Hi, I'd like us to add a folding heavy-lift quadcopter to the catalogue, for agronomy contractors and agricultural colleges who photograph fields to make weed maps. One person drives it out in an estate car, opens it without tools and flies. When a leg gets bent in the stubble they mend it themselves with hand tools. Think 100 a year. Build cost should stay under €9,000 without camera, computer and packs, and I'd take a plain aircraft that colleges can afford over one that is a few hundred grams lighter.

It should hover for 24 minutes with the survey kit on, drawing about 3 kW at 44.4 V. Ready to survey it must weigh under 25 kg, because the paperwork changes there, and with any other load it must never take off above 35 kg. The payload mount is rated at 15 kg and changes over without tools. Folded, it has to fit inside a 1 m circle. It surveys at up to 13 m/s through the air, lands at 0.8 m/s fully loaded, and stands with the lens at least 100 mm off the ground. Expect dew and light rain. Heading can't depend on a compass, since people take off next to tractors.

Customers already own our 12-cell 16 Ah packs: 204 x 140 x 76 mm, 4.2 kg each, 44.4 V, each with a 150 A fuse and an angled QS9 plug. The camera is 90 x 90 x 153 mm, 1.25 kg, looks down and has four M4 threads on a 70 mm square. The computer is 105 x 105 x 62 mm, 1 kg, with M4 on an 84 mm square. We have our own machining, sheet metal and assembly, and regular suppliers for castings, composites, printing, extrusions, mouldings, welding, electronics and finishing.

## Design

**Two packs, and what they leave**

24 minutes at 3 kW is 1,200 Wh. Two packs hold 2 x 16 Ah x 44.4 V = 1,421 Wh, so the flight uses 84% of them. One pack would bring the mass down to about 19 kg and the power to about 2.2 kW, but it would last only some 16 minutes. Three would bring it to about 27 kg. So it is two, in parallel, and I work to 23 kg ready to survey.

Each rotor then carries 56 N in a hover, and 86 N at 35 kg. I size the structure and drive for 150 N a rotor. That is 600 N in all, 1.75 times the heaviest weight, which leaves thrust for gusts and control.

**How large the propellers can be**

Hover power falls as the diameter grows. At the same efficiency, 600 mm propellers would need 3 kW x 840/600 = 4.2 kW and last 17 minutes. With 1,000 mm propellers and the same gap between discs, the motors move out to x, y = 580 mm. Their axes then fold to a radius of 493 mm, so the motors stick out of the 1 m circle. I choose 840 mm, with motors on a 1,000 mm square and 160 mm between discs.

**Arms that wrap round the body**

Radial arms are the obvious layout. From a hinge 274 mm out, such an arm is 433 mm long, and after an 85° swing its motor axis stands 532 mm from the centre. That is too far. I set the hinges off the diagonals at (260, 88) and its quarter turns, so the arms leave like a pinwheel. The same 85° now lays each 477 mm arm round the chassis. The lamps on the motor pods reach furthest, on a circle of about 897 mm.

Four separate arm locks would be four chances to forget one. Instead a thin brace joins each arm to one ring on the top deck. The ring turns about 55° in eight acetal guides, and two sprung pins lock it open or folded. A motor's 5 N m reaction puts 5/0.106 = 47 N into its brace. Neighbouring rotors turn opposite ways, so at equal torque these forces cancel in the ring.

**From the motor to the decks**

The arm is a 7075 tube, 38.1 x 0.9 mm. With 150 N at the motor, the section through the root bolt's holes sees 63 N m, or about 80 MPa even if the socket gives no help. The holes' edges see some 240 MPa, against a yield near 500. Carbon would be lighter, but one tube weighs only 117 g. Four weightless tubes would save 0.47 kg of 23, so the price aim decides for aluminium.

At the hinge the moment is 150 N x 0.477 m = 72 N m. The fork's two prongs, 53 mm apart at their middles, take it as 1.35 kN each. Each milled hinge block passes this into two 1.52 mm 7075 decks, 60 mm apart, through two dowels a face. The dowels carry this shear, so the screws need not. Bent side covers join the decks and act as their shear web.

**Motor, hub and blades**

Full thrust needs about 5 N m at 4,000 rpm, by estimate. The outrunner gives 0.083 N m per ampere, so that is 60 A. It is rated at 4 N m and peaks at 8, so full thrust is for seconds only. At 35 kg the need is 5 x 86/153 = 2.8 N m, within the rating. A reducer would add wear for nothing, so the drive is direct, on two sealed 6001 bearings.

At 13 m/s and 2,500 rpm the advancing tip meets 1.6 times the air pressure of the retreating one. A rigid hub would send that into the shaft as bending, once a turn. My hub lets the blade pair flap 7° each way on a 5 mm pin, centred by two bumpers.

The blades fold on 6 mm shoulder screws. At 800 a year, two injection moulds in glass-filled nylon suit the price better than laying up carbon. The blade's outward pull is about 2.2 kN, an estimate still to be tested. Across the eye at the bush, about 128 mm² sees 17 MPa on average. The edge of the hole sees several times that, so creep and fatigue in warm, moist nylon have to be tested there before release.

**Standing in stubble**

Four 25.4 mm legs lean out 19° to feet on a 420 mm square. At 86 N a foot the lean pushes each one outward with 30 N, so four rails tie the feet together. The lens ends 137 mm above the ground. One M4 cross bolt at each end holds a leg or rail, so a bent one comes out with a key and a spanner. For a leg, the two rails and the corner at its foot come off first.

**Carrying a camera or 15 kg**

Four gel mounts of 6 N/mm carry the payload plate. With about 3 kg on them they resonate near 14 Hz, a third of the hovering rotors' 42 Hz. Stiffer mounts would suit 15 kg but would shake the camera. Rubber stops stand 3 mm lower and take over after a further 72 N.

The payload hangs on a 36 mm spigot. A sprung catch holds it first, then a cam lever closes a slit clamp. Its four leads part by hand, at sealed push-pull couplings below the bottom plate.

**Power, leads and heading**

Full thrust draws about 240 A, or 120 A a pack, under each pack's 150 A fuse. A distribution board in the bay feeds one speed controller in each motor pod, bolted to a finned lid. The packs' fuses alone would let 300 A into a chafed arm lead, which could burn, so each arm has a 60 A fuse bolted to the board. A blown fuse costs a rotor, so I specify a slow one: it carries the 100 A that the speed controller allows for 3 s, and opens within 1 s at 300 A, when a 10 AWG lead has warmed by under 20 K. Smaller faults open it later, and are to be tried on the bench. The arm leads run through the hinge block, past the pin and inside the tube, where a loose coil gives the slack for folding. Boards are to be varnished, and bearings bought sealed.

Two satellite receivers stand 445 mm apart on the hinge blocks. Heading comes from the line between them, with the compasses in reserve. A two-pole safety button cuts the gate supply to all four controllers.

**Processes for 100 aircraft**

- Decks, covers, battery tray and cradle are laser-cut sheet, bent where needed. Apart from a reaming jig for the decks' dowel holes, they need no tooling of their own.
- Hinge blocks, arm roots, motor mounts and hub yokes are milled; motor bases and bells are mainly turned. A few hundred of each would not repay a die.
- Blades, leg sockets and gear corners are moulded. Their shapes would take long to machine, and there are 400 or more of each a year.

**Assembly and service**

The gear is built first and the floor, with blocks and covers, goes on it. Boards follow, then the top deck with its ring, the arms, the braces and the payload mount. The leads are plugged in through a 138 x 160 mm hatchway, which also lets the 132 mm distribution board out. Hatch, battery tray, balanced propellers and packs close the job.

**Check against the brief**

- 24 minutes at 3 kW: missed on power as it stands, and the time is to be tested. The energy is there at 23 kg. At 25.1 kg it would take 3 x (25.1/23)^1.5 = 3.4 kW and 96% of the packs, so 2.1 kg must come out of the build; where, and at what price, has to be worked out.
- Under 25 kg: missed by a first sum. I work to 23 kg, but the pieces come to 24.5 and the leads to about 0.6, most of it in 8 m of 10 AWG at 65 g a metre. That makes 25.1 kg, until the saving above is found.
- Never above 35 kg: missed with 15 kg aboard. Without camera, computer and rangefinder the aircraft is 20.7 kg, so it would take off at 35.7. The limit with two packs is 14 kg, or about 12 if the build comes out at 25.1. The payload mount must therefore weigh what hangs on it, clear of the ground, and the flight controller must keep the motors off above that limit. Gel mounts and stops both hang on the four hanger posts, so the load cells belong there; which ones fit, and how closely they weigh, has to be worked out.
- Mount rated at 15 kg: to be proof-loaded. Changing without tools: met, by the clamp's catch and lever and the couplings in the four payload leads.
- Inside a 1 m circle: met, 897 mm.
- Opening without tools: met, by ring and pins.
- One person and an estate car: loading is to be tried. Folded, it is 0.90 m across and 0.55 m high, and weighs 16.7 kg with the packs out.
- 13 m/s, landing at 0.8 m/s, dew and rain, heading beside tractors: to be tested.
- Lens 100 mm up: met, 137 mm.
- Packs, camera and computer: met, on their own sizes, plugs and threads.
- Repair with hand tools: met for legs and rails.
- €9,000: not costed; parts and labour have to be priced before release. Aluminium tubes, moulded blades and sheet parts serve it.

Weak spots that stay open: by estimate the arms resonate at 28 to 33 Hz, so the rotors pass through that on the way to 42. The arms have to be measured, and the rotors' lowest speed in flight set above that band. Heavy payloads sit on the stops and lose the soft mounting; the buyer has yet to say whether any needs it. Only pivot friction holds the folded blades, so they need a tie for the drive, which isn't in the model yet.

One I don't accept without a guard. A quadcopter cannot lose a rotor and stay up, so the flight controller keeps the motors off until a fence is loaded, and then holds the aircraft inside it, at no more than 13 m/s over the ground. The pilot draws the fence over ground clear of people, and leaves as much clear ground outside it as the aircraft flies high, never less than 50 m. From 50 m a fall takes 3.2 s, and at 13 m/s that carries it 42 m.

The model that follows still lacks the payload scale, the fence with its motor lock, the blade tie and the weight saving, and I hold its release for all four.

design.py (build123d, millimetres) builds the pieces and their assembly, and ends with product, the parts list, where each made piece names the folder of its shop programs. Its other words: bodies: what moves as one, the first standing still; joins: how the copies of a body hold; joints: a tree, each at 0 in the pose drawn; stops: copies that meet at the end of a range; loops: pins that close a linkage; cables: drawn only; order: each copy with the way it comes from, and how far; show: about six seconds of the product at work; bends: pressed aside as the other moves; carries: the load of its use; yearly: how many are made in a year; spec: the ratings, loads, sizes and flows of such a product; drives: what moves each axis; tools: tool points with their payload; balances: it walks, flies, swims or balances; tolerances: datums, sizes and fits that matter, by piece. Part 1 of 4:

FILE: design.py
"""Folding heavy-lift survey quadcopter: four direct-drive rotors on arms that fold together through one ring."""
import functools
import math

from build123d import *


UP, DOWN = (Align.CENTER, Align.CENTER, Align.MIN), (Align.CENTER, Align.CENTER, Align.MAX)
PITCH = {3: 0.5, 4: 0.7, 5: 0.8, 6: 1.0, 10: 1.0}  # M10 is the plunger's fine thread
CLEAR = {3: 3.4, 4: 4.5, 5: 5.5, 6: 6.6}
LEAD_IN = 0.5


def polar(r, angle):
    return r * math.cos(math.radians(angle)), r * math.sin(math.radians(angle))


def turned(point, angle):
    return polar(math.hypot(*point), math.degrees(math.atan2(point[1], point[0])) + angle)


def quarters(points):
    """The points, and their three quarter turns about Z."""
    return [turned(p, 90 * k) for k in range(4) for p in points]


def corners(x, y):
    return [(x, y), (-x, y), (-x, -y), (x, -y)]


def tangent(point, r, side, centre=(0, 0)):
    """Where a line from the point touches a circle, anticlockwise (1) or clockwise (-1) from it."""
    dx, dy = point[0] - centre[0], point[1] - centre[1]
    x, y = polar(r, math.degrees(math.atan2(dy, dx) + side * math.acos(r / math.hypot(dx, dy))))
    return centre[0] + x, centre[1] + y


# Layout
MOTOR_XY = 500
ARM_Z = 400  # arm axis above the ground
HINGE = (260, 88)
ARM_LENGTH = math.dist(HINGE, (MOTOR_XY, MOTOR_XY))
ARM_ANGLE = math.degrees(math.atan2(MOTOR_XY - HINGE[1], MOTOR_XY - HINGE[0]))
ARM_FOLD = 85
HUB_ANGLES = (15, -17, 37, -54)
BLADE_LAGS = ((-10, 2), (24, -22), (12, 1), (22, -29))
SPINS = (-1, 1, -1, 1)  # 1: anticlockwise from above

# Chassis
SHEET = 1.52
BAY = 60  # between the decks
FLOOR_Z, ROOF_Z = ARM_Z - BAY / 2, ARM_Z + BAY / 2
BELLY_Z, DECK_Z = FLOOR_Z - SHEET, ROOF_Z + SHEET
DECK_APOTHEM = 195
DECK_CORNER = (DECK_APOTHEM, -81)
DECK_NOTCH = (163, 113)
DECK_TIP_R = 24
DECK_WINDOW = [(166, 32), (236, 102), (166, 102)]
DECK_PIN_HOLE = 18
POSTS = corners(70, 105)
POST_AF, POST_H = 7, 30
HATCHWAY, HATCH_T, HATCH_LAP = (138, 160), 1.21, 9  # the boards lift out through it
CABLE_HOLE_AT, CABLE_HOLE = (0, -95), 20  # payload leads through the bottom plate

# Hinge block, X toward the hinge, origin on the hinge axis
BLOCK_ANGLE = 45
BLOCK_OUTLINE = [(-142, -12), (13, -12), (13, 18), (-32, 18), (-142, 7)]
BLOCK_NOSE_R = 12
BLOCK_GAP = 46.2
BLOCK_WEB, BLOCK_WEB_END, BLOCK_CORNER_R = 2.5, -30, 6.5
BLOCK_SCREWS = (-42, -78, -132)
BLOCK_DOWELS, DOWEL, DOWEL_LENGTH = (-60, -114), 4, 8  # they place each block in both decks, and take 1.4 kN of shear a face
DOWEL_PLAY = 0.03  # in the decks: two of them take up what the holes' distance may stray
BLOCK_WINDOWS, BLOCK_WINDOW_D = (-56, -88, -120), 24
HINGE_PIN, STOP_PIN = 8, 5
SLIP, GRIP = 0.02, 0.02  # a reamed hole over a pin that slides in, and under one that is pressed in

# Arm, X from the hinge to the motor
TUBE_D, TUBE_WALL, TUBE_LENGTH, TUBE_HOLE = 38.1, 0.9, 396, 4.2
GLUE_GAP = 0.2  # on the diameter
SOCKET_R = 21.3
MOUNT_SEAT = -52  # the tube's end, from the motor axis
ROOT_SEAT = ARM_LENGTH + MOUNT_SEAT - TUBE_LENGTH
ROOT_HALF, ROOT_TONGUE, ROOT_TAIL = 22, 14, -20
ROOT_SHOULDER, ROOT_NECK, ROOT_END = 24, 30, 85
ROOT_SLOT, ROOT_SLOT_END, ROOT_FLAT = 30, 22, 5
ROOT_BOLT_X = 58
CABLE_BORE = 28
HINGE_BUSH = (HINGE_PIN, 10, 7.5, 15)  # bore, outside, length, flange
STOP_AT = polar((ROOT_TONGUE + STOP_PIN / 2) / math.cos(math.radians(ARM_FOLD / 2)), ARM_ANGLE - BLOCK_ANGLE + 90 + ARM_FOLD / 2)
CLAMP_BORE = TUBE_D + 0.05
SLIT, PINCH_Z, PINCH_TOP, PINCH_FLAT, PINCH_SEAT, PINCH_CBORE = 3.4, 23, 28, 9, 8, 7.6
COLLAR_X, COLLAR_W, COLLAR_FLAT = 130, 12, 5
DOG_SCREW, DOG_D, DOG_LENGTH, DOG_HOLE = 10, 3.5, 2.5, 3.6  # an ISO 4028 M5 sets the collar's place, in a hole in the tube's side, where lift doesn't strain it
DOG_BOSS_Y, DOG_BOSS_W = 27, 10

# Fold ring, braces and latches
RING_IN, RING_OUT, RING_T = 181, 193, 6.35
RING_R = (RING_IN + RING_OUT) / 2
GUIDE_FOOT, GUIDE_H, GUIDE_D, GUIDE_WAIST, GUIDE_PLAY = 1.5, 10.5, 17.8, 14, 0.15
GUIDE_GROOVE = RING_T + 0.4  # plate comes up to 0.3 over its size
GUIDE_R, GUIDE_ANGLE, LUG_R, LUG_FILLET = RING_IN - GUIDE_WAIST / 2 - GUIDE_PLAY, 32.5, 172.5, 5.5
GUIDES = quarters([polar(GUIDE_R, -GUIDE_ANGLE), polar(GUIDE_R, GUIDE_ANGLE)])
RING_Z = DECK_Z + GUIDE_FOOT
RING_PIN_ANGLE = 70
RING_PIN = polar(RING_R, RING_PIN_ANGLE)
SPACER_D, SPACER_H = 7.9, 6
ROD_END_HEAD, ROD_END_EYE, ROD_END_BALL, ROD_END_WIDE, ROD_END_H, ROD_END_THREAD = 18, 6, 11.11, 8, 33, 20
BRACE_Z = RING_Z + RING_T + SPACER_H + ROD_END_WIDE / 2
COLLAR_TOP = RING_Z + RING_T - ARM_Z
BRACE_D, BRACE_ROD, BRACE_TAP = 7.938, 220, 15


def collar_at(fold):
    x, y = polar(COLLAR_X, ARM_ANGLE + fold)
    return HINGE[0] + x, HINGE[1] + y


def ring_turn(fold):
    """How far the ring has turned when the arms have folded so far."""
    x, y = collar_at(fold)
    r = math.hypot(x, y)
    return math.degrees(math.atan2(y, x) + math.acos((RING_R**2 + r**2 - BRACE_LENGTH**2) / (2 * RING_R * r))) - RING_PIN_ANGLE


def brace_heading(fold):
    (x0, y0), (x1, y1) = collar_at(fold), polar(RING_R, RING_PIN_ANGLE + ring_turn(fold))
    return math.degrees(math.atan2(y1 - y0, x1 - x0)) % 360


BRACE_LENGTH = math.dist(collar_at(0), RING_PIN)
BRACE_START = (BRACE_LENGTH - BRACE_ROD) / 2
RING_FOLD = ring_turn(ARM_FOLD)
TAB_ANGLE, TAB_SPAN, TAB_R, TAB_WIDE, TAB_T = 279, 16, 191, 15, 4.76  # the red thumb tab; a folded brace passes over it
TAB_SCREWS, TAB_NOTCHES, TAB_NOTCH = [polar(189, a) for a in (-6, 6)], (-4, 0, 4), (10, 1.5)
SUNK_HEAD = (6.72, 1.86, 2)  # ISO 10642 M3: head, height, key
LATCH_ANGLES = (45, 225)
LATCH_HOLES = [polar(RING_R, a - turn) for a in LATCH_ANGLES for turn in (0, RING_FOLD)]
PLUNGER_D, PLUNGER_PIN, PLUNGER_TRAVEL, PLUNGER_THREAD, PLUNGER_HEX, PLUNGER_KNOB = 10, 5, 5, 17, 6, 21
HOLDER_R, HOLDER_STEP, HOLDER_TAP, LATCH_HOLE = 8, -7.5, 10, PLUNGER_PIN + 0.2
HOLDER_GAP = GUIDE_FOOT + GUIDE_GROOVE + 0.25  # under its arm, for the ring
HOLDER_H = HOLDER_GAP + PLUNGER_THREAD
HOLDER_SCREWS = [(-16, -6), (-16, 6)]

# Motor pod, origin on the motor axis at the arm's height
POD_R, POD_WALL, POD_ROOF, POD_BOTTOM, POD_TOP = 50, 1.7, 3, -24, PINCH_TOP
POD_NOSE = (52, 18)
MOUNT_END, MOUNT_NECK, MOUNT_FILLET = -92, -56, 8.5
MOUNT_PINCHES, MOUNT_LOCATOR = (-84, -68), -76
CROSS_SLIT_X, CROSS_SLIT, SLIT_END = -58, 1.6, -54
LID_SCREWS, LID_BOSS_R, LID_TAP, POCKET_FILLET = [polar(46, 45 + 90 * k) for k in range(4)], 3.5, 7, 6.5
PHASE_R, PHASE_ANGLES, PHASE_HOLE, PHASE_LEAD, GROMMET_SEAT = 37.5, (156, 180, 204), 8, 5, (14, 1.5)  # a close grommet for each lead
PHASE_HOLES = [polar(PHASE_R, a) for a in PHASE_ANGLES]
LAMP_Z, LAMP_SCREW_Y, LAMP_HOLE = -8, 13, 5
SINK_T, SINK_FIN_H, SINK_FIN_W = 3, 4, 3
SINK_FINS = ((6.5, 84), (19.5, 76), (32.5, 44))  # y, length
SINK_RELIEF, DRAIN_D, DRAINS = (9, 1.5), 3, quarters([(44, 0)])
PAD, PAD_XS, PAD_GAP, SINK_BOSS = (15, 40, 1.2), (-0.5, 24.5), 1, 6  # a pad under each row of MOSFETs; the screws squeeze them to the height of the bosses
ESC_D, ESC_NOTCH, ESC_NOTCHES, ESC_T, ESC_SCREWS = 94, 17, quarters([polar(POD_R, 45)]), 1.6, corners(26, 26)
ESC_SUPPLY, ESC_PHASES, ESC_SIGNAL, ESC_LAMP = [(40.5, 7), (40.5, -7)], [(12, y) for y in (-14, 0, 14)], (-15, -32), (16, 33)
ESC_Z = POD_BOTTOM + PAD_GAP
BULLET_HOLE, INPUT_HOLE = 4.4, 5.6  # for the tails of 6 and 8 mm bullet contacts

# Motor, origin on the pod's roof
BEARING_BORE, BEARING_D, BEARING_W, BEARING_RACE = 12, 28, 8, 17.1
BASE_D, BASE_T, BASE_SPIGOT, BASE_SPIGOT_H = 60, 7, 33, 1.5
PILOT_DEPTH, ROOF_HOLE = BASE_SPIGOT_H + 0.4, 25  # spigot and lower bearing stay clear of the pilot's floor
BASE_SCREWS = [polar(25, 45 + 90 * k) for k in range(4)]
BASE_SHOULDER, BASE_LAND, BEARING_SUNK = 40, 24, 2
BOND = 0.04  # play of a bonded or piloted seat
STATOR_D, STATOR_BORE, STATOR_H, STATOR_Z, STATOR_YOKE, TEETH, COIL_H = 83, 36, 18, 12, 53, 36, 3
TOWER_TOP = STATOR_Z + STATOR_H
BEARING_ZS = (-BASE_SPIGOT_H, TOWER_TOP - BEARING_SUNK - BEARING_W)
SLEEVE_H = BEARING_ZS[1] - BEARING_ZS[0] - BEARING_W
AIR_GAP, MAGNET_T, MAGNET_H, POLES = 0.4, 3, 20, 42
FLUX_BORE = STATOR_D + 2 * (AIR_GAP + MAGNET_T)
BELL_D, FLUX_Z, BELL_TOP, BELL_RIM, BELL_T, BELL_HUB_D, BELL_HUB_T, BELL_NOSE = 93.4, 10, 40, 2, 5, 40, 8, 17.5
WAVE_H, WAVE_T, WAVE_OUT, WAVE_IN = 1.4, 0.3, 27.6, 23
LAND_ZS = (BEARING_ZS[0] + BEARING_W, BEARING_ZS[1] - WAVE_H)
BELL_NOSE_Z = BEARING_ZS[1] + BEARING_W
BELL_VENTS, VENT_IN, VENT_OUT, SPOKE_W, VENT_R = 6, 26, 40, 10, 3.5
SHAFT_HEAD, SHAFT_HEAD_H, SHAFT_TAP, SHAFT_GRIP = 16, 3, 12, 0.03
SHAFT_END, SHAFT_SLEEVE_D, SHAFT_RELIEF = BEARING_ZS[0] + 0.5, 15.5, (2, 0.3)
END_WASHER_D, END_WASHER_T = 17, 2.5
HUB_SCREWS = corners(13, 9.3)

# Flapping hub and blades
YOKE_D, YOKE_T, YOKE_EAR_R, YOKE_EAR_ROUND, YOKE_W, FLAP_Z = 52, 5, 9.5, 6, 40, 28
FLAP = 7  # each way; 15 m/s of airspeed asks 4.5, and the bumpers bear 5 N m before the rocker meets the saddle
FLAP_PIN, FLAP_BUSH = 5, (5, 7, 5, 11)
ROCKER_W, ROCKER_T, ROCKER_BOSS, ROCKER_POCKET, ROCKER_POCKET_X = 26, 5, 39, 12, 11.5
YOKE_GAP = ROCKER_W + 2.2
BUMPER_X, BUMPER_D, BUMPER_H, BUMPER_SEAT, BUMPER_CORE, BUMPER_CROWN = 18, 14, 17.5, 1, 4, 4  # polyurethane of 90 Shore A, squeezed 0.5 at rest
PIVOT_X, PIVOT_D, PIVOT_LENGTH = 36, 6, 16  # the shoulder ends 1 short of the stack, so the locknut sets the blade's drag
EYE_R, EYE_T, EYE_TONGUE, EYE_RIB, EYE_WEB, DRAFT = 16, 8, 24, 3, 4, 2
EYE_BUSH, EYE_BORE, EYE_GROOVE = 12, PIVOT_D + 0.05, (10.5, 2)  # moulded in; the plastic fills its groove
WASHER_D, WASHER_T, CAP_T = 26, 0.5, 3.04
ROCKER_HALF = (ROCKER_T + EYE_T + 2 * WASHER_T) / 2
BLADE_Z = ROCKER_T / 2  # the eye's middle above the flap pin
SADDLE_Z = FLAP_Z - ROCKER_HALF / math.cos(math.radians(FLAP)) - YOKE_EAR_R * math.tan(math.radians(FLAP))
BLADE_FOLD = math.degrees(math.atan2(ROCKER_W / 2, ROCKER_BOSS / 2 - PIVOT_X) - math.asin(EYE_R / math.hypot(ROCKER_W / 2, ROCKER_BOSS / 2 - PIVOT_X)))
# 33 inch: 60 N at 2,500 rpm; 153 N for 5 N m at 4,000 rpm, when each blade pulls 2.2 kN outward. Warm and moist, it is free of flutter to 4,900 rpm
BLADE_ROWS = [  # from the pivot; leading and trailing edge; thickness; pitch angle; camber in % of the chord
    (10, 10, -10, 4.5, 0, 0), (22, 12, -12, 4.5, 0, 0), (38, 17, -21, 5, 5, 1), (58, 23, -33, 5, 15, 4.5), (90, 24, -43, 5, 19, 6), (130, 21, -39, 5, 15.5, 6),
    (200, 15, -28, 4.8, 11.5, 6), (280, 10, -18, 3.8, 9, 6), (345, 6, -11, 2.6, 7.5, 6), (372, 3, -7, 2, 7, 5), (384, 0, -4, 1.5, 6.5, 4)]
AEROFOIL = [(0.04, 0.53), (0.15, 0.93), (0.3, 1), (0.49, 0.96), (0.68, 0.67), (0.84, 0.32), (0.94, 0.1), (0.985, 0)]  # share of the chord, of the thickness above the trailing edge's
TRAILING_EDGE = 0.9  # rounded, and thick enough to fill
CONE = 3  # beyond the eye the blade rises as lift and pull would set it, and so clears the brace when it flaps
BLADE_SECTIONS = 35

# Landing gear, X outward along a diagonal
LEG_D, RAIL_D, GEAR_WALL, GEAR_PLAY, GEAR_DRAFT, MOULD_WALL = 25.4, 22.225, 0.9, 0.1, 0.6, 3
GEAR_SLOPE = math.tan(math.radians(GEAR_DRAFT))
LEG_TOP_R, LEG_LEAN, RAIL_Z = 182, 19, 34
LEG_SPAN = (BELLY_Z - RAIL_Z) / math.cos(math.radians(LEG_LEAN))
FOOT_R = LEG_TOP_R + LEG_SPAN * math.sin(math.radians(LEG_LEAN))
LEG_LENGTH, LEG_BOLT = 323, 30
LEVEL = Plane.XY.rotated((0, LEG_LEAN, 0))  # the horizontal, seen from a leg
SOCKET_LENGTH, SOCKET_FLANGE, SOCKET_PAD, SOCKET_REACH = 46, 3.5, 16.4, (-48, 22, 30)
SOCKET_RIB = (-45, 3, 29)  # its end on the flange, width, lean
SOCKET_INNER, SOCKET_OUTER = [(-42, -23), (-42, 23)], [(2, -23), (2, 23)]
RAIL_LENGTH, RAIL_BORE = 362, 22.5
RAIL_SEAT = (FOOT_R * math.sqrt(2) - RAIL_LENGTH) / 2
CORNER_R, CORNER_RIM, CORNER_PARTING, CORNER_RAIL, CORNER_LEG, CORNER_RAIL_BOLT, CORNER_LEG_BOLT = 23, -19, -1, 58, 62, 44, 48
RAIL_WALL, RAIL_PAD, PAD_FLAT, MOULD_FILLET, DRILL_STOCK = 2.6, 14.2, 4, 1.5, 0.7
LEG_SEAT = LEG_SPAN - LEG_LENGTH
CORNER_TOP = LEG_SEAT - 2
LEG_HOLES, RAIL_HOLES = (-LEG_BOLT, CORNER_LEG_BOLT - LEG_SPAN), (CORNER_RAIL_BOLT - RAIL_SEAT, RAIL_LENGTH + RAIL_SEAT - CORNER_RAIL_BOLT)
RAIL_WAYS = [LEVEL.from_local_coords((*polar(1, a), 0)) for a in (135, -135)]
RAIL_PLANES = [Plane((0, 0, 0), x_dir=Vector(0, 0, 1).cross(heading), z_dir=heading) for heading in RAIL_WAYS]  # Z along the rail, X along its bolt
FOOT_PLUG, FOOT_GRIP, FOOT_WALL = 16, 0.8, 6

# Side covers
COVER_APOTHEM, COVER_FLANGE, COVER_FLANGE_HALF, COVER_BEND_R, COVER_SEAM = 150, 17, 54, 1.6, 1
COVER_SCREW_R, CLINCH = LEG_TOP_R + SOCKET_INNER[0][0], (7.9, 2, 5.4, 0.9)  # M4 clinch nut: body, its height, shank, its length
WING_SCREWS = [turned((COVER_SCREW_R, -side * y), side * 45) for side in (1, -1) for y in (9, 44)]
COVER_NUTS = [(COVER_SCREW_R, y) for _, y in SOCKET_INNER] + WING_SCREWS
COVER_SCREWS = quarters([turned(p, 45) for p in COVER_NUTS])
COVER_HOLE_Y = 18
COVER_VENTS = (-32, 6, 7, 3, 36)  # y, count, pitch, width, height

# Batteries
BATTERY, BATTERY_R, BATTERY_Y = (204, 140, 76), 8, 95
HEAD_LENGTH, HEAD_STEP, HEAD_INSET, HEAD_R = 30, 6, 1, 5  # the pack's head holds its protection board, fuse and gauge
HEAD_X, HEAD_END, HEAD_TOP = BATTERY[0] / 2 - HEAD_LENGTH, BATTERY[0] / 2, BATTERY[2] - HEAD_STEP
CASE_SEAM, CASE_PANEL, CASE_RIBS = (12, 1.5, 0.8), (140, 100, 1), (5, 16, 3)  # seam: from the tail, width, depth; ribs in the sunk panel: count, pitch, width
OUTLETS, OUTLET = [(-46, 34), (-30, 34)], (12, 9)  # y and z of the plus and the minus lead, and their boots
BALANCE_AT, BALANCE, BALANCE_DEPTH, BALANCE_GRIP = (12, 56), (36, 8), 6, (42, 12, 16)
GAUGE_AT, GAUGE_LAMPS, GAUGE_PITCH, HEAD_SCREWS = (18, 32), 4, 7, corners(58, 24)
TRAY_Z, TRAY_T = DECK_Z + HATCH_T + POST_H, 2.28
TRAY_STOP_W, TRAY_STOP_H, TRAY_BEND_R, TRAY_CORNER_R, TRAY_WINDOW = 40, 22, 2.5, 20, (88, 96)
BATTERY_PAD, BATTERY_PAD_T, STOP_PAD, STOP_PAD_T = (22, 108), 5, (14, 38), 3
STRAP_IN, STRAP_OUT, STRAP_X, STRAP_SPLAY = BATTERY_Y - BATTERY[1] / 2, 188, 32, 11  # the straps fan out from the divider
STOP_ROOM = STOP_PAD_T + 0.3
TRAY_HALF_X, TRAY_HALF_Y = (face + STOP_ROOM - TRAY_BEND_R for face in (BATTERY[0] / 2, BATTERY_Y + BATTERY[1] / 2))  # where the stops' bends begin
STRAP_W, STRAP_T, TAB_W, TAB_END, STRAP_SLOT = 16, 1.2, 36, 197, (20, 3)
STRAP_LAP, BUCKLE = 105, (24, 22, 5)  # of its 650, the loop takes 475 and the turns round the buckle 70
BATTERY_Z = TRAY_Z + TRAY_T + BATTERY_PAD_T
DIVIDER_LENGTH, DIVIDER_HALF = 126, STRAP_IN - STOP_ROOM - TRAY_T - TRAY_BEND_R
HANDLE_X, HANDLE_H, HANDLE_BAR, HANDLE_BEND, HANDLE_TAP = 53, 42, (20, 12), 16, 14
HANDLE_SCREWS = [(HANDLE_X, 0), (-HANDLE_X, 0)]
MONITOR_AT, MONITOR = (HEAD_X + 16, 60), (28, 38, 12)
SOCKETS, INLET, INLET_SCREW, INLET_H = [(116, 43), (116, -43)], (14, 28), 19.5, 11
HOOD, HOOD_Z, BOOT = (50, 16), 36, (12, 20)  # the plug's hood turns its leads outward, above the folded braces
POLE_YS = (-INLET[1] / 4, INLET[1] / 4)  # plus and minus, alike in both sockets, so that either pack goes into either
HOOD_END = HOOD[0] - INLET[0] / 2 - 1.2


def strap_x(y):
    return STRAP_X + (y - STRAP_IN) * math.tan(math.radians(STRAP_SPLAY))


# Avionics
PDB_SIZE, PDB_T, PDB_SCREWS, PDB_LIFT, STACK_H = 132, 2, corners(35, 35), 8, 20
PDB_Z = FLOOR_Z + PDB_LIFT
PDB_OUTPUTS, PDB_INPUTS = [(57, 19), (57, 8)], [[(52, 33), (56, 56)], [(56, -56), (52, -33)]]  # plus, minus
PDB_SIGNAL = (57, -10)  # throttle and safety line for the arm on that side
FUSE, FUSE_CASE, FUSE_TAB, FUSE_AT, FUSE_PITCH = (41, 12, 10), 17, 1.5, (30, 12), 30  # one for each arm, beside its plus output
FUSE_SCREWS = quarters([(FUSE_AT[0] + s * FUSE_PITCH / 2, FUSE_AT[1]) for s in (-1, 1)])
PDB_PLUGS = {"avionics": (-57, 44), "safety": (-57, 28), "second safety": (-57, -36), "payload": (-28, -57)}
FC_PLATE, FC_PAD_T, FC = 80, 4, (62, 44, 20)
FC_PLATE_Z = PDB_Z + PDB_T + STACK_H
MASTS = ((0, BLOCK_SCREWS[0]), (2, BLOCK_SCREWS[1]))  # which hinge block, and where on it
MAST_AF, MAST_H, MAST_STUD, ANTENNA_D, ANTENNA_H = 8, 30, 8, 52, 15  # each mast stands in place of a deck screw
RADIO_AT, RADIO, RADIO_SCREW, RADIO_HOLE = (120, 0), (28, 40, 13), 14, 8
RECEIVER_AT, RECEIVER = (182, -67), (20, 30, 10)
BUTTON_AT, BUTTON_D = (-120, 0), 16

# The gel buffers carry camera and computer at 14 Hz, against 42 Hz of the hovering rotors. Loads over 10 kg, and landings, rest on the bump stops.
HANGER_H, BAR_T, BAR_W = 40, 4.76, 25
BUFFER_Y, BUFFER_D, BUFFER_H, BUFFER_STUD = 50, 25, 18, 10
BUMP_Y, BUMP_D, BUMP_H, BUMP_STUD = 76, 20, 15, 18
BUFFERS, BUMPS = corners(POSTS[0][0], BUFFER_Y), corners(POSTS[0][0], BUMP_Y)
BAR_Z = BELLY_Z - HANGER_H
PLATE_T, PLATE_ARM, PLATE_R, PLATE_HOLE = 4.76, 28, 40, 20
PLATE_Z = BAR_Z + BUFFER_H
SPIGOT_D, SPIGOT_H, SPIGOT_TAP, SPIGOT_CONE = 36, 55, 10, (5, 7)  # the cone leads it in, and pushes the catch aside
SPIGOT_WAIST, SPIGOT_WAIST_Z, CATCH_DEPTH = 35, (10, 20), 5  # from its top; the waist lets it start tilted
SPIGOT_SCREWS = [(0, -10), (0, 10)]
CLAMP_H, CLAMP_R, CLAMP_SIDE, CLAMP_SLIT, CLAMP_PLAY, CLAMP_MOUTH, CLAMP_TAP = 30, 3, 25, 3.4, 0.1, 2, 10
CLAMP_EARS, CLAMP_BACK = -33, -(SPIGOT_D / 2 + 0.5 + PLUNGER_THREAD)
CLAMP_OUTLINE = [(CLAMP_EARS, CLAMP_SIDE), (CLAMP_EARS, -14), (-9, CLAMP_BACK), (9, CLAMP_BACK), (CLAMP_SIDE, -20), (CLAMP_SIDE, CLAMP_SIDE)]
CLAMP_SCREWS = [(-17, -19), (17, -19), (19, 19)]
KEYWAY, KEYWAY_DEEP, KEY_Z, KEY_OUT = DOWEL + 0.1, 7, 26, 3  # a pin in the spigot sets the payload's heading
LEVER_X, LEVER_STUD, LEVER_HEAD, LEVER_WASHER, LEVER_PIN, LEVER_LENGTH = -24.5, 40, 16, 3, 8, 63
LEVER_PIVOT = LEVER_WASHER + LEVER_HEAD / 2 + 0.05
CRADLE_Z = PLATE_Z - SPIGOT_H
CRADLE, CRADLE_T, CRADLE_LIP, CRADLE_BEND_R = (270, 112), 1.9, 15, 2
CAMERA_X, CAMERA, CAMERA_SCREWS, LENS_D, LENS_H = 58, (90, 90, 68), corners(35, 35), 63, 85
COMPUTER_X, COMPUTER, COMPUTER_SCREWS = -66, (105, 105, 62), corners(42, 42)
RANGER_X, RANGER, RANGER_SCREWS = 120, (20, 36, 16), [(0, -12), (0, 12)]


def bore(d, depth):
    """A flat-bottomed hole down from each current location."""
    Cylinder(d / 2, depth, align=DOWN, mode=Mode.SUBTRACT)


def drilled(d, depth):
    """A hole that ends in the drill's point."""
    bore(d, depth)
    with Locations((0, 0, -depth)):
        Cone(0, d / 2, 0.3 * d, align=DOWN, mode=Mode.SUBTRACT)


def tapped(d, depth):
    """A blind thread down from each current location; the tap drill goes three pitches further."""
    bore(d, depth)
    drilled(d - PITCH[d], depth + 3 * PITCH[d])


def holes(d, points):
    """Round holes in the current sketch."""
    with Locations(*points):
        Circle(d / 2, mode=Mode.SUBTRACT)


def revolved(profile):
    """A turned piece from its (radius, z) outline."""
    with BuildPart() as piece:
        with BuildSketch(Plane.XZ):
            Polygon(*profile, align=None)
        revolve(axis=Axis.Z)
    return piece.part


def sleeve(outside, inside, length, edge=0.0):
    with BuildPart() as piece:
        with BuildSketch():
            Circle(outside / 2)
            Circle(inside / 2, mode=Mode.SUBTRACT)
        extrude(amount=length)
        if edge:
            chamfer([e for e in piece.edges().filter_by(GeomType.CIRCLE) if e.radius > (outside + inside) / 4], edge)
    return piece.part


def socket_profile(top, top_flat, bottom, bottom_flat):
    """A tube socket seen from its end: a circle drawn out to a flat above and a flat below."""
    right = [(bottom_flat, bottom), tangent((bottom_flat, bottom), SOCKET_R, 1), tangent((top_flat, top), SOCKET_R, -1), (top_flat, top)]
    left = [(-y, z) for y, z in reversed(right)]
    with BuildSketch() as profile:
        with BuildLine():
            Polyline(left[2], left[3], right[0], right[1])
            ThreePointArc(right[1], (SOCKET_R, 0), right[2])
            Polyline(right[2], right[3], left[0], left[1])
            ThreePointArc(left[1], (-SOCKET_R, 0), left[2])
        make_face()
    return profile.sketch


def pinch_hole(x, z):
    """Counterbore, clearance and M4 thread across a clamp's slit."""
    with Locations(Plane((x, PINCH_SEAT, z), z_dir=(0, -1, 0))):
        bore(PINCH_CBORE, SOCKET_R)
    with Locations(Plane((x, PINCH_SEAT, z), z_dir=(0, 1, 0))):
        bore(CLEAR[4], PINCH_SEAT)
        bore(4, PINCH_SEAT + SOCKET_R)


def flange(t, r, height):
    """Section of a sheet's edge, bent up square: the bend begins at the origin, on the underside."""
    with BuildSketch() as section:
        with BuildLine():
            CenterArc((0, t + r), t + r, -90, 90)
            Polyline((t + r, t + r), (t + r, height), (r, height), (r, t + r))
            CenterArc((0, t + r), r, -90, 90)
            Line((0, t), (0, 0))
        make_face()
    return section.sketch


def on_block(x, y=0.0):
    dx, dy = turned((x, y), BLOCK_ANGLE)
    return HINGE[0] + dx, HINGE[1] + dy


# ---- Chassis


def deck_outline():
    """What both decks share: the octagon with its four brackets, and the holes for blocks, posts and covers."""
    outer, inner = tangent(DECK_CORNER, DECK_TIP_R, 1, HINGE), tangent(DECK_NOTCH, DECK_TIP_R, -1, HINGE)
    tip = (HINGE[0] + DECK_TIP_R, HINGE[1])
    with BuildSketch() as deck:
        with BuildLine():
            for a in range(0, 360, 90):
                Line(turned(DECK_CORNER, a), turned(outer, a))
                ThreePointArc(turned(outer, a), turned(tip, a), turned(inner, a))
                FilletPolyline(turned(inner, a), turned(DECK_NOTCH, a), turned(DECK_CORNER, a + 90), radius=20)
        make_face()
        for a in range(0, 360, 90):
            with BuildLine():
                FilletPolyline(*[turned(p, a) for p in DECK_WINDOW], radius=7, close=True)
            make_face(mode=Mode.SUBTRACT)
        holes(DECK_PIN_HOLE, quarters([HINGE]))
        holes(CLEAR[5], quarters([on_block(x) for x in BLOCK_SCREWS]))
        holes(DOWEL + DOWEL_PLAY, quarters([on_block(x) for x in BLOCK_DOWELS]))
        holes(CLEAR[4], POSTS + COVER_SCREWS)
    return deck.sketch


def make_bottom_plate():
    with BuildPart() as plate:
        with BuildSketch():
            add(deck_outline())
            holes(CLEAR[4], quarters([turned((LEG_TOP_R + x, y), 45) for x, y in SOCKET_OUTER]))
            holes(CLEAR[3], PDB_SCREWS)
            holes(CABLE_HOLE, [CABLE_HOLE_AT])
        extrude(amount=SHEET)
    return plate.part


def make_top_deck():
    with BuildPart() as deck:
        with BuildSketch():
            add(deck_outline())
            holes(CLEAR[4], GUIDES + [turned((RING_R + x, y), a) for a in LATCH_ANGLES for x, y in HOLDER_SCREWS])
            with Locations(*SOCKETS):
                RectangleRounded(INLET[0] + 3, INLET[1] + 3, 1, mode=Mode.SUBTRACT)
            holes(CLEAR[3], [(x, y + s * INLET_SCREW) for x, y in SOCKETS for s in (-1, 1)] + [(RADIO_AT[0], s * RADIO_SCREW) for s in (-1, 1)])
            RectangleRounded(*HATCHWAY, 8, mode=Mode.SUBTRACT)
            holes(RADIO_HOLE, [RADIO_AT])
            holes(BUTTON_D + 0.2, [BUTTON_AT])
        extrude(amount=SHEET)
    return deck.part


def make_hatch():
    """The tray's posts hold it down."""
    with BuildPart() as hatch:
        with BuildSketch():
            RectangleRounded(*(2 * (v + HATCH_LAP) for v in POSTS[0]), HATCH_LAP)
            holes(CLEAR[4], POSTS)
        extrude(amount=HATCH_T)
    return hatch.part


def make_hinge_block():
    """A channel between the decks that carries the arm's leads, and ends in the fork of the hinge."""
    (tail, side), (nose, _) = BLOCK_OUTLINE[:2]
    with BuildPart() as block:
        with BuildSketch() as plan:
            Polygon(*BLOCK_OUTLINE, align=None)
            fillet(plan.vertices().group_by(Axis.X)[-1], BLOCK_NOSE_R)
            fillet(plan.vertices().group_by(Axis.X)[0].sort_by(Axis.Y)[-1], BLOCK_CORNER_R)
        extrude(amount=BAY / 2, both=True)
        with BuildSketch(Plane.XZ.offset(-side - BLOCK_WEB)):
            Rectangle(-4 * tail, BLOCK_GAP)
        extrude(amount=-BAY, mode=Mode.SUBTRACT)
        with BuildSketch(Plane.XZ):
            with Locations((BLOCK_WEB_END, 0)):
                RectangleRounded(2 * (nose - BLOCK_WEB_END), BLOCK_GAP, BLOCK_CORNER_R, align=(Align.MIN, Align.CENTER))
            with Locations(*[(x, 0) for x in BLOCK_WINDOWS]):
                Circle(BLOCK_WINDOW_D / 2)
        extrude(amount=BAY, mode=Mode.SUBTRACT)
        Hole((HINGE_PIN + SLIP) / 2)
        with Locations(STOP_AT):
            Hole((STOP_PIN - GRIP) / 2)
        with Locations(*[(x, 0) for x in BLOCK_SCREWS]):
            Hole(5 / 2)
        with Locations(*[(x, 0) for x in BLOCK_DOWELS]):
            Hole((DOWEL - GRIP) / 2)
    return block.part


def cover_line(apothem):
    """One side of the octagon, and half of each neighbour."""
    half, end = apothem * math.tan(math.radians(22.5)), turned((apothem, -COVER_SEAM / 2), 45)
    return [(end[0], -end[1]), (apothem, -half), (apothem, half), end]


def cover_flanges():
    """Each side's heading, and where its flanges begin and end along it."""
    return [(-45, COVER_SEAM / 2, COVER_FLANGE_HALF), (0, -COVER_FLANGE_HALF, COVER_FLANGE_HALF), (45, -COVER_FLANGE_HALF, -COVER_SEAM / 2)]


def make_side_cover():
    """A channel from one hinge block to the next, screwed to both decks: the web that takes the arms' lift to the posts. One wing has a grommet hole, the other vents."""
    y, count, pitch, width, height = COVER_VENTS
    flat = BAY / 2 - SHEET - COVER_BEND_R
    with BuildPart() as cover:
        with BuildSketch() as wall:
            Polygon(*cover_line(COVER_APOTHEM), *reversed(cover_line(COVER_APOTHEM - SHEET)), align=None)
            fillet(wall.vertices().group_by(Axis.X)[-1], COVER_BEND_R + SHEET)
            fillet([v for v in wall.vertices() if math.isclose(v.X, COVER_APOTHEM - SHEET)], COVER_BEND_R)
        extrude(amount=flat)
        for heading, start, end in cover_flanges():
            with BuildSketch(Plane((*turned((COVER_APOTHEM, end), heading), flat), x_dir=(0, 0, 1), z_dir=(*polar(1, heading - 90), 0))):
                add(flange(SHEET, COVER_BEND_R, COVER_FLANGE))
            extrude(amount=end - start)
        with Locations(*COVER_NUTS):
            Hole(CLINCH[2] / 2)
        mirror(about=Plane.XY)
        with BuildSketch(Plane.YZ.rotated((0, 0, -45)).offset(COVER_APOTHEM)):
            with Locations((COVER_HOLE_Y, 0)):
                Circle(CABLE_HOLE / 2)
        with BuildSketch(Plane.YZ.rotated((0, 0, 45)).offset(COVER_APOTHEM)):
            with Locations((y, 0)):
                with GridLocations(pitch, 0, count, 1):
                    SlotOverall(height, width, rotation=90)
        extrude(amount=-SHEET, mode=Mode.SUBTRACT)
    return cover.part


def make_fold_ring():
    """Two lugs inside it run from one guide to the next, and end its turn."""
    room = GUIDE_ANGLE - math.degrees(math.asin((GUIDE_WAIST / 2 + GUIDE_PLAY) / GUIDE_R))
    with BuildPart() as ring:
        with BuildSketch() as plan:
            Circle(RING_OUT)
            Circle(RING_IN, mode=Mode.SUBTRACT)
            with PolarLocations(0, 2):
                Polygon(polar(LUG_R, -room), polar(RING_R, -room), polar(RING_R, room - RING_FOLD), polar(LUG_R, room - RING_FOLD), align=None)
            fillet([v for v in plan.vertices() if abs(math.hypot(v.X, v.Y) - RING_IN) < 0.01 and abs(v.Y) > 1], LUG_FILLET)
            holes(5, quarters([RING_PIN]))
            holes(LATCH_HOLE, LATCH_HOLES)
            holes(3, [turned(p, TAB_ANGLE) for p in TAB_SCREWS])
        extrude(amount=RING_T)
    return ring.part


def make_ring_tab():
    """A thumb on its notched edge brings the ring home, until the latches drop in."""
    notch, deep = TAB_NOTCH
    with BuildPart() as tab:
        with BuildSketch():
            SlotArc(Edge.make_circle(TAB_R, start_angle=-TAB_SPAN / 2, end_angle=TAB_SPAN / 2), TAB_WIDE)
            holes(notch, [polar(TAB_R + (TAB_WIDE + notch) / 2 - deep, a) for a in TAB_NOTCHES])
        extrude(amount=TAB_T)
        with Locations(*[(*p, TAB_T) for p in TAB_SCREWS]):
            CounterSinkHole(CLEAR[3] / 2, SUNK_HEAD[0] / 2, counter_sink_angle=90)
    return tab.part


def make_ring_guide():
    """A spool whose waist centres the ring, and whose flanges carry it."""
    top = GUIDE_FOOT + GUIDE_GROOVE
    return revolved([(CLEAR[4] / 2, 0), (GUIDE_D / 2, 0), (GUIDE_D / 2, GUIDE_FOOT), (GUIDE_WAIST / 2, GUIDE_FOOT), (GUIDE_WAIST / 2, top), (GUIDE_D / 2, top),
                     (GUIDE_D / 2, GUIDE_H), (CLEAR[4] / 2, GUIDE_H)])


def make_latch_holder():
    """It stands on the deck inside the ring, and holds the plunger over it, knob up."""
    back, side = HOLDER_SCREWS[1]
    with BuildPart() as holder:
        with BuildSketch() as plan:
            Polygon((back - 5, -side - 5), (HOLDER_R, -HOLDER_R), (HOLDER_R, HOLDER_R), (back - 5, side + 5), align=None)
            fillet(plan.vertices(), 4)
            holes(PLUNGER_D, [(0, 0)])
        extrude(amount=HOLDER_H)
        with Locations((HOLDER_STEP, 0)):
            Box(BAY, BAY, HOLDER_GAP, align=(Align.MIN, Align.CENTER, Align.MIN), mode=Mode.SUBTRACT)
        with Locations(*[Plane((x, y, 0), z_dir=(0, 0, -1)) for x, y in HOLDER_SCREWS]):
            tapped(4, HOLDER_TAP)
    return holder.part


# ---- Arm


def make_arm_root():
    """Two lugs on the hinge pin, and the tube's socket. The lugs' straight side meets the stop pin, open and folded."""
    heel = (ROOT_TAIL, 2)
    with BuildPart() as root:
        with BuildSketch() as plan:
            with BuildLine():
                Polyline(tangent(heel, ROOT_TONGUE, 1), heel, (ROOT_TAIL, ROOT_TONGUE), (ROOT_SHOULDER, ROOT_TONGUE), (ROOT_SHOULDER, ROOT_HALF), (ROOT_NECK, ROOT_HALF),
                         (ROOT_NECK, -ROOT_HALF), (ROOT_SHOULDER, -ROOT_HALF), (ROOT_SHOULDER, -ROOT_TONGUE), (0, -ROOT_TONGUE))
                RadiusArc((0, -ROOT_TONGUE), tangent(heel, ROOT_TONGUE, 1), ROOT_TONGUE)
            make_face()
            fillet([v for v in plan.vertices() if math.isclose(v.X, ROOT_SHOULDER) and math.isclose(abs(v.Y), ROOT_TONGUE)], BLOCK_CORNER_R)
            fillet(plan.vertices().group_by(Axis.X)[0], 3)
        extrude(amount=ROOT_HALF, both=True)
        with BuildSketch(Plane.YZ.offset(ROOT_NECK)):
            add(socket_profile(ROOT_HALF, ROOT_FLAT, -ROOT_HALF, ROOT_FLAT))
        extrude(amount=ROOT_END - ROOT_NECK)
        with Locations((ROOT_SLOT_END, 0, 0)):
            Box(BAY, BAY, ROOT_SLOT, align=(Align.MAX, Align.CENTER, Align.CENTER), mode=Mode.SUBTRACT)
        with Locations(Plane.YZ.offset(ROOT_END)):
            bore(TUBE_D + GLUE_GAP, ROOT_END - ROOT_SEAT)
            bore(CABLE_BORE, ROOT_END - ROOT_SLOT_END)
            Cone((TUBE_D + GLUE_GAP) / 2, (TUBE_D + GLUE_GAP) / 2 + LEAD_IN, LEAD_IN, align=DOWN, mode=Mode.SUBTRACT)
        Hole(HINGE_BUSH[1] / 2)
        with Locations((ROOT_BOLT_X, 0)):
            Hole(CLEAR[4] / 2)
    return root.part


def make_arm_tube():
    with BuildPart() as tube:
        with BuildSketch(Plane.YZ):
            Circle(TUBE_D / 2)
            Circle(TUBE_D / 2 - TUBE_WALL, mode=Mode.SUBTRACT)
        extrude(amount=TUBE_LENGTH)
        with Locations((ROOT_BOLT_X - ROOT_SEAT, 0)):
            Hole(CLEAR[4] / 2)
        with Locations((TUBE_LENGTH + MOUNT_LOCATOR - MOUNT_SEAT, 0)):
            bore(TUBE_HOLE, TUBE_D)
        with Locations(Plane((COLLAR_X - ROOT_SEAT, TUBE_D / 2, 0), z_dir=(0, 1, 0))):
            bore(DOG_HOLE, TUBE_D / 2)
    return tube.part


def make_brace_collar():
    with BuildPart() as collar:
        with BuildSketch(Plane.YZ) as ring:
            add(socket_profile(COLLAR_TOP, COLLAR_FLAT, -PINCH_TOP, PINCH_FLAT))
            Rectangle(DOG_BOSS_Y, DOG_BOSS_W, align=(Align.MIN, Align.CENTER))
            fillet([v for v in ring.vertices() if math.isclose(abs(v.Y), DOG_BOSS_W / 2) and v.X < DOG_BOSS_Y - 1], BLOCK_CORNER_R)
            Circle(CLAMP_BORE / 2, mode=Mode.SUBTRACT)
            Rectangle(SLIT, BAY, align=(Align.CENTER, Align.MAX), mode=Mode.SUBTRACT)
        extrude(amount=COLLAR_W / 2, both=True)
        pinch_hole(0, -PINCH_Z)
        with Locations((0, 0, COLLAR_TOP)):
            bore(5, COLLAR_TOP)
        with Locations(Plane((0, DOG_BOSS_Y, 0), z_dir=(0, 1, 0))):
            bore(5, DOG_BOSS_Y)
    return collar.part


def make_brace_rod():
    with BuildPart() as rod:
        with BuildSketch(Plane.YZ):
            Circle(BRACE_D / 2)
        extrude(amount=BRACE_ROD)
        with Locations(Plane.YZ.offset(BRACE_ROD), Plane.ZY):
            tapped(5, BRACE_TAP)
    return rod.part


def make_brace_spacer():
    return sleeve(SPACER_D, 5.2, SPACER_H)


def make_motor_mount():
    """A tub for the speed controller, with the motor on its roof and a slit clamp for the tube."""
    nose_x, nose_y = POD_NOSE
    with BuildPart() as mount:
        with BuildSketch(Plane.XY.offset(POD_BOTTOM)) as plan:
            Circle(POD_R)
            Rectangle(-MOUNT_END, 2 * ROOT_HALF, align=(Align.MAX, Align.CENTER))
            fillet([v for v in plan.vertices() if MOUNT_END + 1 < v.X < 0], MOUNT_FILLET)
            Polygon((0, 0), tangent((nose_x, -nose_y), POD_R, -1), (nose_x, -nose_y), POD_NOSE, tangent(POD_NOSE, POD_R, 1), align=None)
        extrude(amount=POD_TOP - POD_BOTTOM)
        with BuildSketch(Plane.YZ.offset(MOUNT_NECK)):
            Rectangle(2 * BAY, 2 * BAY)
            add(socket_profile(POD_TOP, PINCH_FLAT, POD_BOTTOM, ROOT_FLAT), mode=Mode.SUBTRACT)
        extrude(amount=MOUNT_END - MOUNT_NECK, mode=Mode.SUBTRACT)
        with BuildSketch(Plane.XY.offset(POD_BOTTOM)) as pocket:
            Circle(POD_R - POD_WALL)
            holes(2 * LID_BOSS_R, LID_SCREWS)
            fillet([v for v in pocket.vertices() if abs(v.Y) > 1], POCKET_FILLET)
        extrude(amount=POD_TOP - POD_ROOF - POD_BOTTOM, mode=Mode.SUBTRACT)
        with Locations(Plane.ZY.offset(-MOUNT_END)):
            bore(CLAMP_BORE, MOUNT_SEAT - MOUNT_END)
            bore(CABLE_BORE, -MOUNT_END - POD_R + 8)
            Cone(CLAMP_BORE / 2, CLAMP_BORE / 2 + LEAD_IN, LEAD_IN, align=DOWN, mode=Mode.SUBTRACT)
        with BuildSketch(Plane.XY.offset(POD_TOP)):
            with Locations((MOUNT_END, 0)):
                SlotOverall(2 * (SLIT_END - MOUNT_END), SLIT)
        extrude(amount=-POD_TOP / 2, mode=Mode.SUBTRACT)
        with Locations((CROSS_SLIT_X, 0, 0)):
            Box(CROSS_SLIT, BAY, BAY, align=UP, mode=Mode.SUBTRACT)
        for x in MOUNT_PINCHES:
            pinch_hole(x, PINCH_Z)
        with Locations((0, 0, POD_TOP)):
            bore(BASE_SPIGOT + BOND, PILOT_DEPTH)
            bore(ROOF_HOLE, POD_ROOF)
            with Locations(*BASE_SCREWS):
                bore(CLEAR[4], POD_ROOF)
            with Locations(*PHASE_HOLES):
                bore(PHASE_HOLE, POD_ROOF)
                bore(*GROMMET_SEAT)
        with Locations(*[Plane((x, y, POD_BOTTOM), z_dir=(0, 0, -1)) for x, y in LID_SCREWS]):
            tapped(3, LID_TAP)
        with Locations(Plane((MOUNT_LOCATOR, 0, POD_BOTTOM), z_dir=(0, 0, -1))):
            bore(4, -POD_BOTTOM)
        for y, d in ((-LAMP_SCREW_Y, 3), (0, LAMP_HOLE), (LAMP_SCREW_Y, 3)):
            with Locations(Plane((nose_x, y, LAMP_Z), z_dir=(1, 0, 0))):
                bore(d, 10)
    return mount.part


def make_heat_sink():
    """The pod's lid: fins below, the speed controller on four low bosses above. It has drains, and a pocket under each soldered contact."""
    with BuildPart() as sink:
        with BuildSketch():
            Circle(POD_R)
            holes(CLEAR[3], LID_SCREWS)
            holes(DRAIN_D, DRAINS)
        extrude(amount=-SINK_T)
        with Locations(*ESC_SUPPLY, *ESC_PHASES):
            bore(*SINK_RELIEF)
        with BuildSketch(Plane.XY.offset(-SINK_T)):
            for y, length in SINK_FINS:
                with Locations((0, y), (0, -y)):
                    SlotOverall(length, SINK_FIN_W)
        extrude(amount=-SINK_FIN_H)
        with Locations(*ESC_SCREWS):
            Cylinder(SINK_BOSS / 2, PAD_GAP, align=UP)
            Hole(3 / 2)
    return sink.part


def make_speed_controller():
    """Its four notches pass the lid's bosses."""
    with BuildPart() as board:
        with BuildSketch():
            Circle(ESC_D / 2)
            holes(ESC_NOTCH, ESC_NOTCHES)
            holes(3.2, ESC_SCREWS)
            holes(BULLET_HOLE, ESC_SUPPLY + ESC_PHASES)
        extrude(amount=ESC_T)
    return board.part


# ---- Motor


def make_motor_base():
    """Flange and bearing tower. The lower bearing takes the lift against the land between the seats; the wave washer on the land pushes the upper one the same way."""
    seat, tower, low, (under, over) = BEARING_D / 2, (STATOR_BORE - BOND) / 2, -BASE_SPIGOT_H, LAND_ZS
    with BuildPart() as base:
        add(revolved([(seat + LEAD_IN, low), (BASE_SPIGOT / 2, low), (BASE_SPIGOT / 2, 0), (BASE_D / 2, 0), (BASE_D / 2, BASE_T), (BASE_SHOULDER / 2, BASE_T),
                      (BASE_SHOULDER / 2, STATOR_Z), (tower, STATOR_Z), (tower, TOWER_TOP - LEAD_IN), (tower - LEAD_IN, TOWER_TOP), (seat + LEAD_IN, TOWER_TOP),
                      (seat, TOWER_TOP - LEAD_IN), (seat, over), (BASE_LAND / 2, over), (BASE_LAND / 2, under), (seat, under), (seat, low + LEAD_IN)]))
        with Locations(*BASE_SCREWS):
            Hole(4 / 2)
    return base.part


def make_shaft_sleeve():
    """The end screw clamps both inner rings through it."""
    return sleeve(SHAFT_SLEEVE_D, BEARING_BORE + 0.1, SLEEVE_H)


def make_bell():
    inner, spigot = (BEARING_BORE - SHAFT_GRIP) / 2, (FLUX_BORE - BOND) / 2
    rim, disc, hub = BELL_TOP - BELL_RIM, BELL_TOP - BELL_T, BELL_TOP - BELL_HUB_T
    with BuildPart() as bell:
        add(revolved([(inner, BELL_NOSE_Z), (BELL_NOSE / 2, BELL_NOSE_Z), (BELL_NOSE / 2, hub), (BELL_HUB_D / 2, hub), (BELL_HUB_D / 2, disc), (spigot - LEAD_IN, disc),
                      (spigot, disc + LEAD_IN), (spigot, rim), (BELL_D / 2, rim), (BELL_D / 2, BELL_TOP - 1), (BELL_D / 2 - 1, BELL_TOP), (inner, BELL_TOP)]))
        with BuildSketch(Plane.XY.offset(BELL_TOP)) as vents:
            Circle(VENT_OUT)
            Circle(VENT_IN, mode=Mode.SUBTRACT)
            with PolarLocations(VENT_OUT, BELL_VENTS):
                Rectangle(VENT_OUT, SPOKE_W, mode=Mode.SUBTRACT)
            fillet(vents.vertices(), VENT_R)
        extrude(amount=-BELL_T, mode=Mode.SUBTRACT)
        with Locations(*HUB_SCREWS):
            Hole(3 / 2)
    return bell.part


def make_flux_ring():
    return sleeve(BELL_D, FLUX_BORE, BELL_TOP - BELL_RIM - FLUX_Z)


def make_motor_shaft():
    """Its head takes the lift from the bell, and pilots the hub."""
    r, low, top, (wide, deep) = BEARING_BORE / 2, SHAFT_END, BELL_TOP + SHAFT_HEAD_H, SHAFT_RELIEF
    with BuildPart() as shaft:
        add(revolved([(0, low), (r - LEAD_IN, low), (r, low + LEAD_IN), (r, BELL_TOP - wide), (r - deep, BELL_TOP - wide), (r - deep, BELL_TOP), (SHAFT_HEAD / 2, BELL_TOP),
                      (SHAFT_HEAD / 2, top), (0, top)]))
        with Locations(Plane((0, 0, low), z_dir=(0, 0, -1))):
            tapped(5, SHAFT_TAP)
    return shaft.part

def make_end_washer():
    return sleeve(END_WASHER_D, 5.3, END_WASHER_T)


def make_stator():
    """Laminated stack with a coil on each tooth."""
    yoke, shoe = STATOR_YOKE / 2, STATOR_D / 2 - 1.5
    with BuildPart() as stator:
        with BuildSketch():
            Circle(STATOR_D / 2)
            Circle(shoe, mode=Mode.SUBTRACT)
            with PolarLocations(shoe, TEETH, 180 / TEETH):
                Rectangle(6, 1.6, mode=Mode.SUBTRACT)
            Circle(yoke)
            Circle(STATOR_BORE / 2, mode=Mode.SUBTRACT)
        extrude(amount=STATOR_H)
        with BuildSketch(Plane.XY.offset(-COIL_H)):
            with PolarLocations(0, TEETH):
                Polygon((yoke - 0.5, -2), (shoe + 0.2, -2.6), (shoe + 0.2, 2.6), (yoke - 0.5, 2), align=None)
        extrude(amount=STATOR_H + 2 * COIL_H)
    return stator.part


def make_magnet_ring():
    outer = FLUX_BORE / 2 - 0.03
    with BuildPart() as ring:
        with BuildSketch():
            Circle(outer)
            Circle(STATOR_D / 2 + AIR_GAP, mode=Mode.SUBTRACT)
            with PolarLocations(outer - 0.6, POLES):
                Rectangle(2 * MAGNET_T, 1.2, align=(Align.MAX, Align.CENTER), mode=Mode.SUBTRACT)
        extrude(amount=MAGNET_H)
    return ring.part


# ---- Propeller


def make_hub_yoke():
    with BuildPart() as yoke:
        with BuildSketch():
            Circle(YOKE_D / 2)
            holes(CLEAR[3], HUB_SCREWS)
        extrude(amount=YOKE_T)
        with BuildSketch(Plane.XZ) as ear:
            Rectangle(2 * YOKE_EAR_R, FLAP_Z + YOKE_EAR_R, align=(Align.CENTER, Align.MIN))
            fillet(ear.vertices().group_by(Axis.Y)[-1], YOKE_EAR_ROUND)
            holes(FLAP_PIN + SLIP, [(0, FLAP_Z)])
        extrude(amount=YOKE_W / 2, both=True)
        with Locations((0, 0, SADDLE_Z)):
            Box(YOKE_D, YOKE_GAP, YOKE_D, align=UP, mode=Mode.SUBTRACT)
        with Locations((BUMPER_X, 0, YOKE_T), (-BUMPER_X, 0, YOKE_T)):
            bore(BUMPER_D, BUMPER_SEAT)
        Cylinder((SHAFT_HEAD + BOND) / 2, SHAFT_HEAD_H + LEAD_IN, align=UP, mode=Mode.SUBTRACT)
    return yoke.part


def make_hub_rocker():
    """Origin on the flap pin. The boss spaces the cap, and its corners stop the folded blades."""
    with BuildPart() as rocker:
        with BuildSketch(Plane.XY.offset(-ROCKER_HALF)):
            SlotCenterToCenter(2 * PIVOT_X, ROCKER_W)
            holes(PIVOT_D + SLIP, [(PIVOT_X, 0), (-PIVOT_X, 0)])
        extrude(amount=ROCKER_T)
        Box(ROCKER_BOSS, ROCKER_W, 2 * ROCKER_HALF)
        with Locations((ROCKER_POCKET_X, 0, ROCKER_HALF), (-ROCKER_POCKET_X, 0, ROCKER_HALF)):
            bore(ROCKER_POCKET, 2 * ROCKER_HALF - ROCKER_T)
        with Locations(Plane.XZ):
            Hole(FLAP_BUSH[1] / 2)
    return rocker.part


def make_hub_cap():
    with BuildPart() as cap:
        with BuildSketch():
            SlotCenterToCenter(2 * PIVOT_X, ROCKER_W)
            holes(PIVOT_D + SLIP, [(PIVOT_X, 0), (-PIVOT_X, 0)])
            holes(ROCKER_POCKET, [(ROCKER_POCKET_X, 0), (-ROCKER_POCKET_X, 0)])
        extrude(amount=CAP_T)
    return cap.part


def make_blade_washer():
    return sleeve(WASHER_D, PIVOT_D + 0.2, WASHER_T)


def make_hub_bumper():
    """Cored from its seat, under a closed crown."""
    slope, top = math.tan(math.radians(DRAFT / 2)), BUMPER_H - BUMPER_CROWN
    with BuildPart() as bumper:
        with BuildSketch(Plane.XZ) as side:
            Polygon((BUMPER_CORE / 2, 0), (BUMPER_D / 2, 0), (BUMPER_D / 2 - BUMPER_H * slope, BUMPER_H), (0, BUMPER_H), (0, top), (BUMPER_CORE / 2 - top * slope, top), align=None)
            fillet([v for v in side.vertices() if v.X > 0.1 and v.Y > 0.1], 1)
        revolve(axis=Axis.Z)
    return bumper.part


def make_blade_bush():
    """It takes the blade's pull on the bolt, and the bolt's squeeze."""
    half, (waist, wide) = EYE_T / 2, EYE_GROOVE
    return revolved([(EYE_BORE / 2, -half), (EYE_BUSH / 2, -half), (EYE_BUSH / 2, -wide / 2), (waist / 2, -wide / 2), (waist / 2, wide / 2), (EYE_BUSH / 2, wide / 2), (EYE_BUSH / 2, half),
                     (EYE_BORE / 2, half)])


def blade_rows():
    """BLADE_ROWS at even steps, on curves that pass through them and never overshoot."""
    rates = [[(v - u) / (b[0] - a[0]) for u, v in zip(a, b)] for a, b in zip(BLADE_ROWS, BLADE_ROWS[1:])]
    slopes = [rates[0], *([2 * p * q / (p + q) if p * q > 0 else 0 for p, q in zip(a, b)] for a, b in zip(rates, rates[1:])), rates[-1]]
    first, last, rows = BLADE_ROWS[0][0], BLADE_ROWS[-1][0], []
    for i in range(BLADE_SECTIONS):
        x = first + (last - first) * i / (BLADE_SECTIONS - 1)
        k = max(j for j, row in enumerate(BLADE_ROWS[:-1]) if row[0] <= x)
        h = BLADE_ROWS[k + 1][0] - BLADE_ROWS[k][0]
        t = (x - BLADE_ROWS[k][0]) / h
        rows.append([(1 + 2 * t) * (1 - t) ** 2 * a + t * (1 - t) ** 2 * h * p + t * t * (3 - 2 * t) * b + t * t * (t - 1) * h * q
                     for a, b, p, q in zip(BLADE_ROWS[k], BLADE_ROWS[k + 1], slopes[k], slopes[k + 1])])
    return rows


def blade_curve(row, face, spin):
    """The upper (1) or lower (-1) face of one section, from the leading to the trailing edge."""
    x, lead, trail, thick, pitch, camber = row
    chord, slope, rise = lead - trail, math.tan(math.radians(pitch)), max(0, x - EYE_TONGUE - EYE_R) * math.tan(math.radians(CONE))
    halves = [(0, 0), *((u, (TRAILING_EDGE + t * (thick - TRAILING_EDGE)) / 2) for u, t in AEROFOIL), (1, 0)]
    points = [Vector(x, spin * (lead - u * chord), rise + (lead - u * chord) * slope + 0.04 * camber * chord * u * (1 - u) + face * half) for u, half in halves]
    ends = [Vector(0, -spin * 0.015 * chord, face * 0.28 * thick), Vector(0, -spin * 0.002 * chord, -face * 0.8 * TRAILING_EDGE)]
    return Edge.make_spline(points, ends, parameters=list(range(len(points))), scale=False)


def blade_eye():
    """The flat root, drafted both ways from the parting."""
    with BuildPart() as eye:
        with BuildSketch():
            with Locations((EYE_TONGUE / 2, 0)):
                SlotCenterToCenter(EYE_TONGUE, 2 * EYE_R)
        extrude(amount=EYE_T / 2, both=True, taper=DRAFT)
        Hole(EYE_BORE / 2)
    return eye.part


def eye_pockets(face):
    """What cores out one face of the eye, leaving a rim, a ring round the bush and ribs."""
    with BuildPart() as pockets:
        with BuildSketch(Plane.XY.offset(face * EYE_WEB / 2)):
            with Locations((EYE_TONGUE / 2, 0)):
                SlotCenterToCenter(EYE_TONGUE, 2 * (EYE_R - EYE_RIB))
            Circle(EYE_BUSH / 2 + EYE_RIB, mode=Mode.SUBTRACT)
            Rectangle(4 * EYE_TONGUE, EYE_RIB - 0.6, mode=Mode.SUBTRACT)
        extrude(amount=face * EYE_T / 2, taper=-DRAFT / 2)
    return pockets.part


@functools.cache
def blade(spin):
    with BuildPart() as piece:
        add(Solid.make_loft([Wire([blade_curve(row, 1, spin), blade_curve(row, -1, spin)]) for row in blade_rows()]))
        add(blade_eye())
        add([eye_pockets(1), eye_pockets(-1), make_blade_bush()], mode=Mode.SUBTRACT)
    return piece.part


def make_blade_ccw():
    return blade(1)


def make_blade_cw():
    return blade(-1)


# ---- Landing gear


def socket_bore():
    """The moulded hole, which widens upward by the draft; it is drilled parallel afterwards."""
    r, length = LEG_D / 2 - 0.7, SOCKET_LENGTH + 10
    return Pos(0, 0, -SOCKET_LENGTH) * Solid.make_cone(r, r + length * GEAR_SLOPE, length)


def tube_socket(plane, r, pad, bolt, end):
    """The outside of a tube's socket: r at its mouth, and drawn out to two flats that stand pad from the axis at the bolt."""
    r, pad = r + end * GEAR_SLOPE, pad + bolt * GEAR_SLOPE
    right = [tangent((pad, -PAD_FLAT), r, -1), (pad, -PAD_FLAT), (pad, PAD_FLAT), tangent((pad, PAD_FLAT), r, 1)]
    left = [(-x, -y) for x, y in right]
    with BuildPart() as socket:
        with BuildSketch(plane):
            with BuildLine():
                for side, other in ((right, left), (left, right)):
                    Polyline(*side)
                    RadiusArc(side[-1], other[0], -r)
            make_face()
        extrude(amount=end, taper=GEAR_DRAFT)
    return socket.part
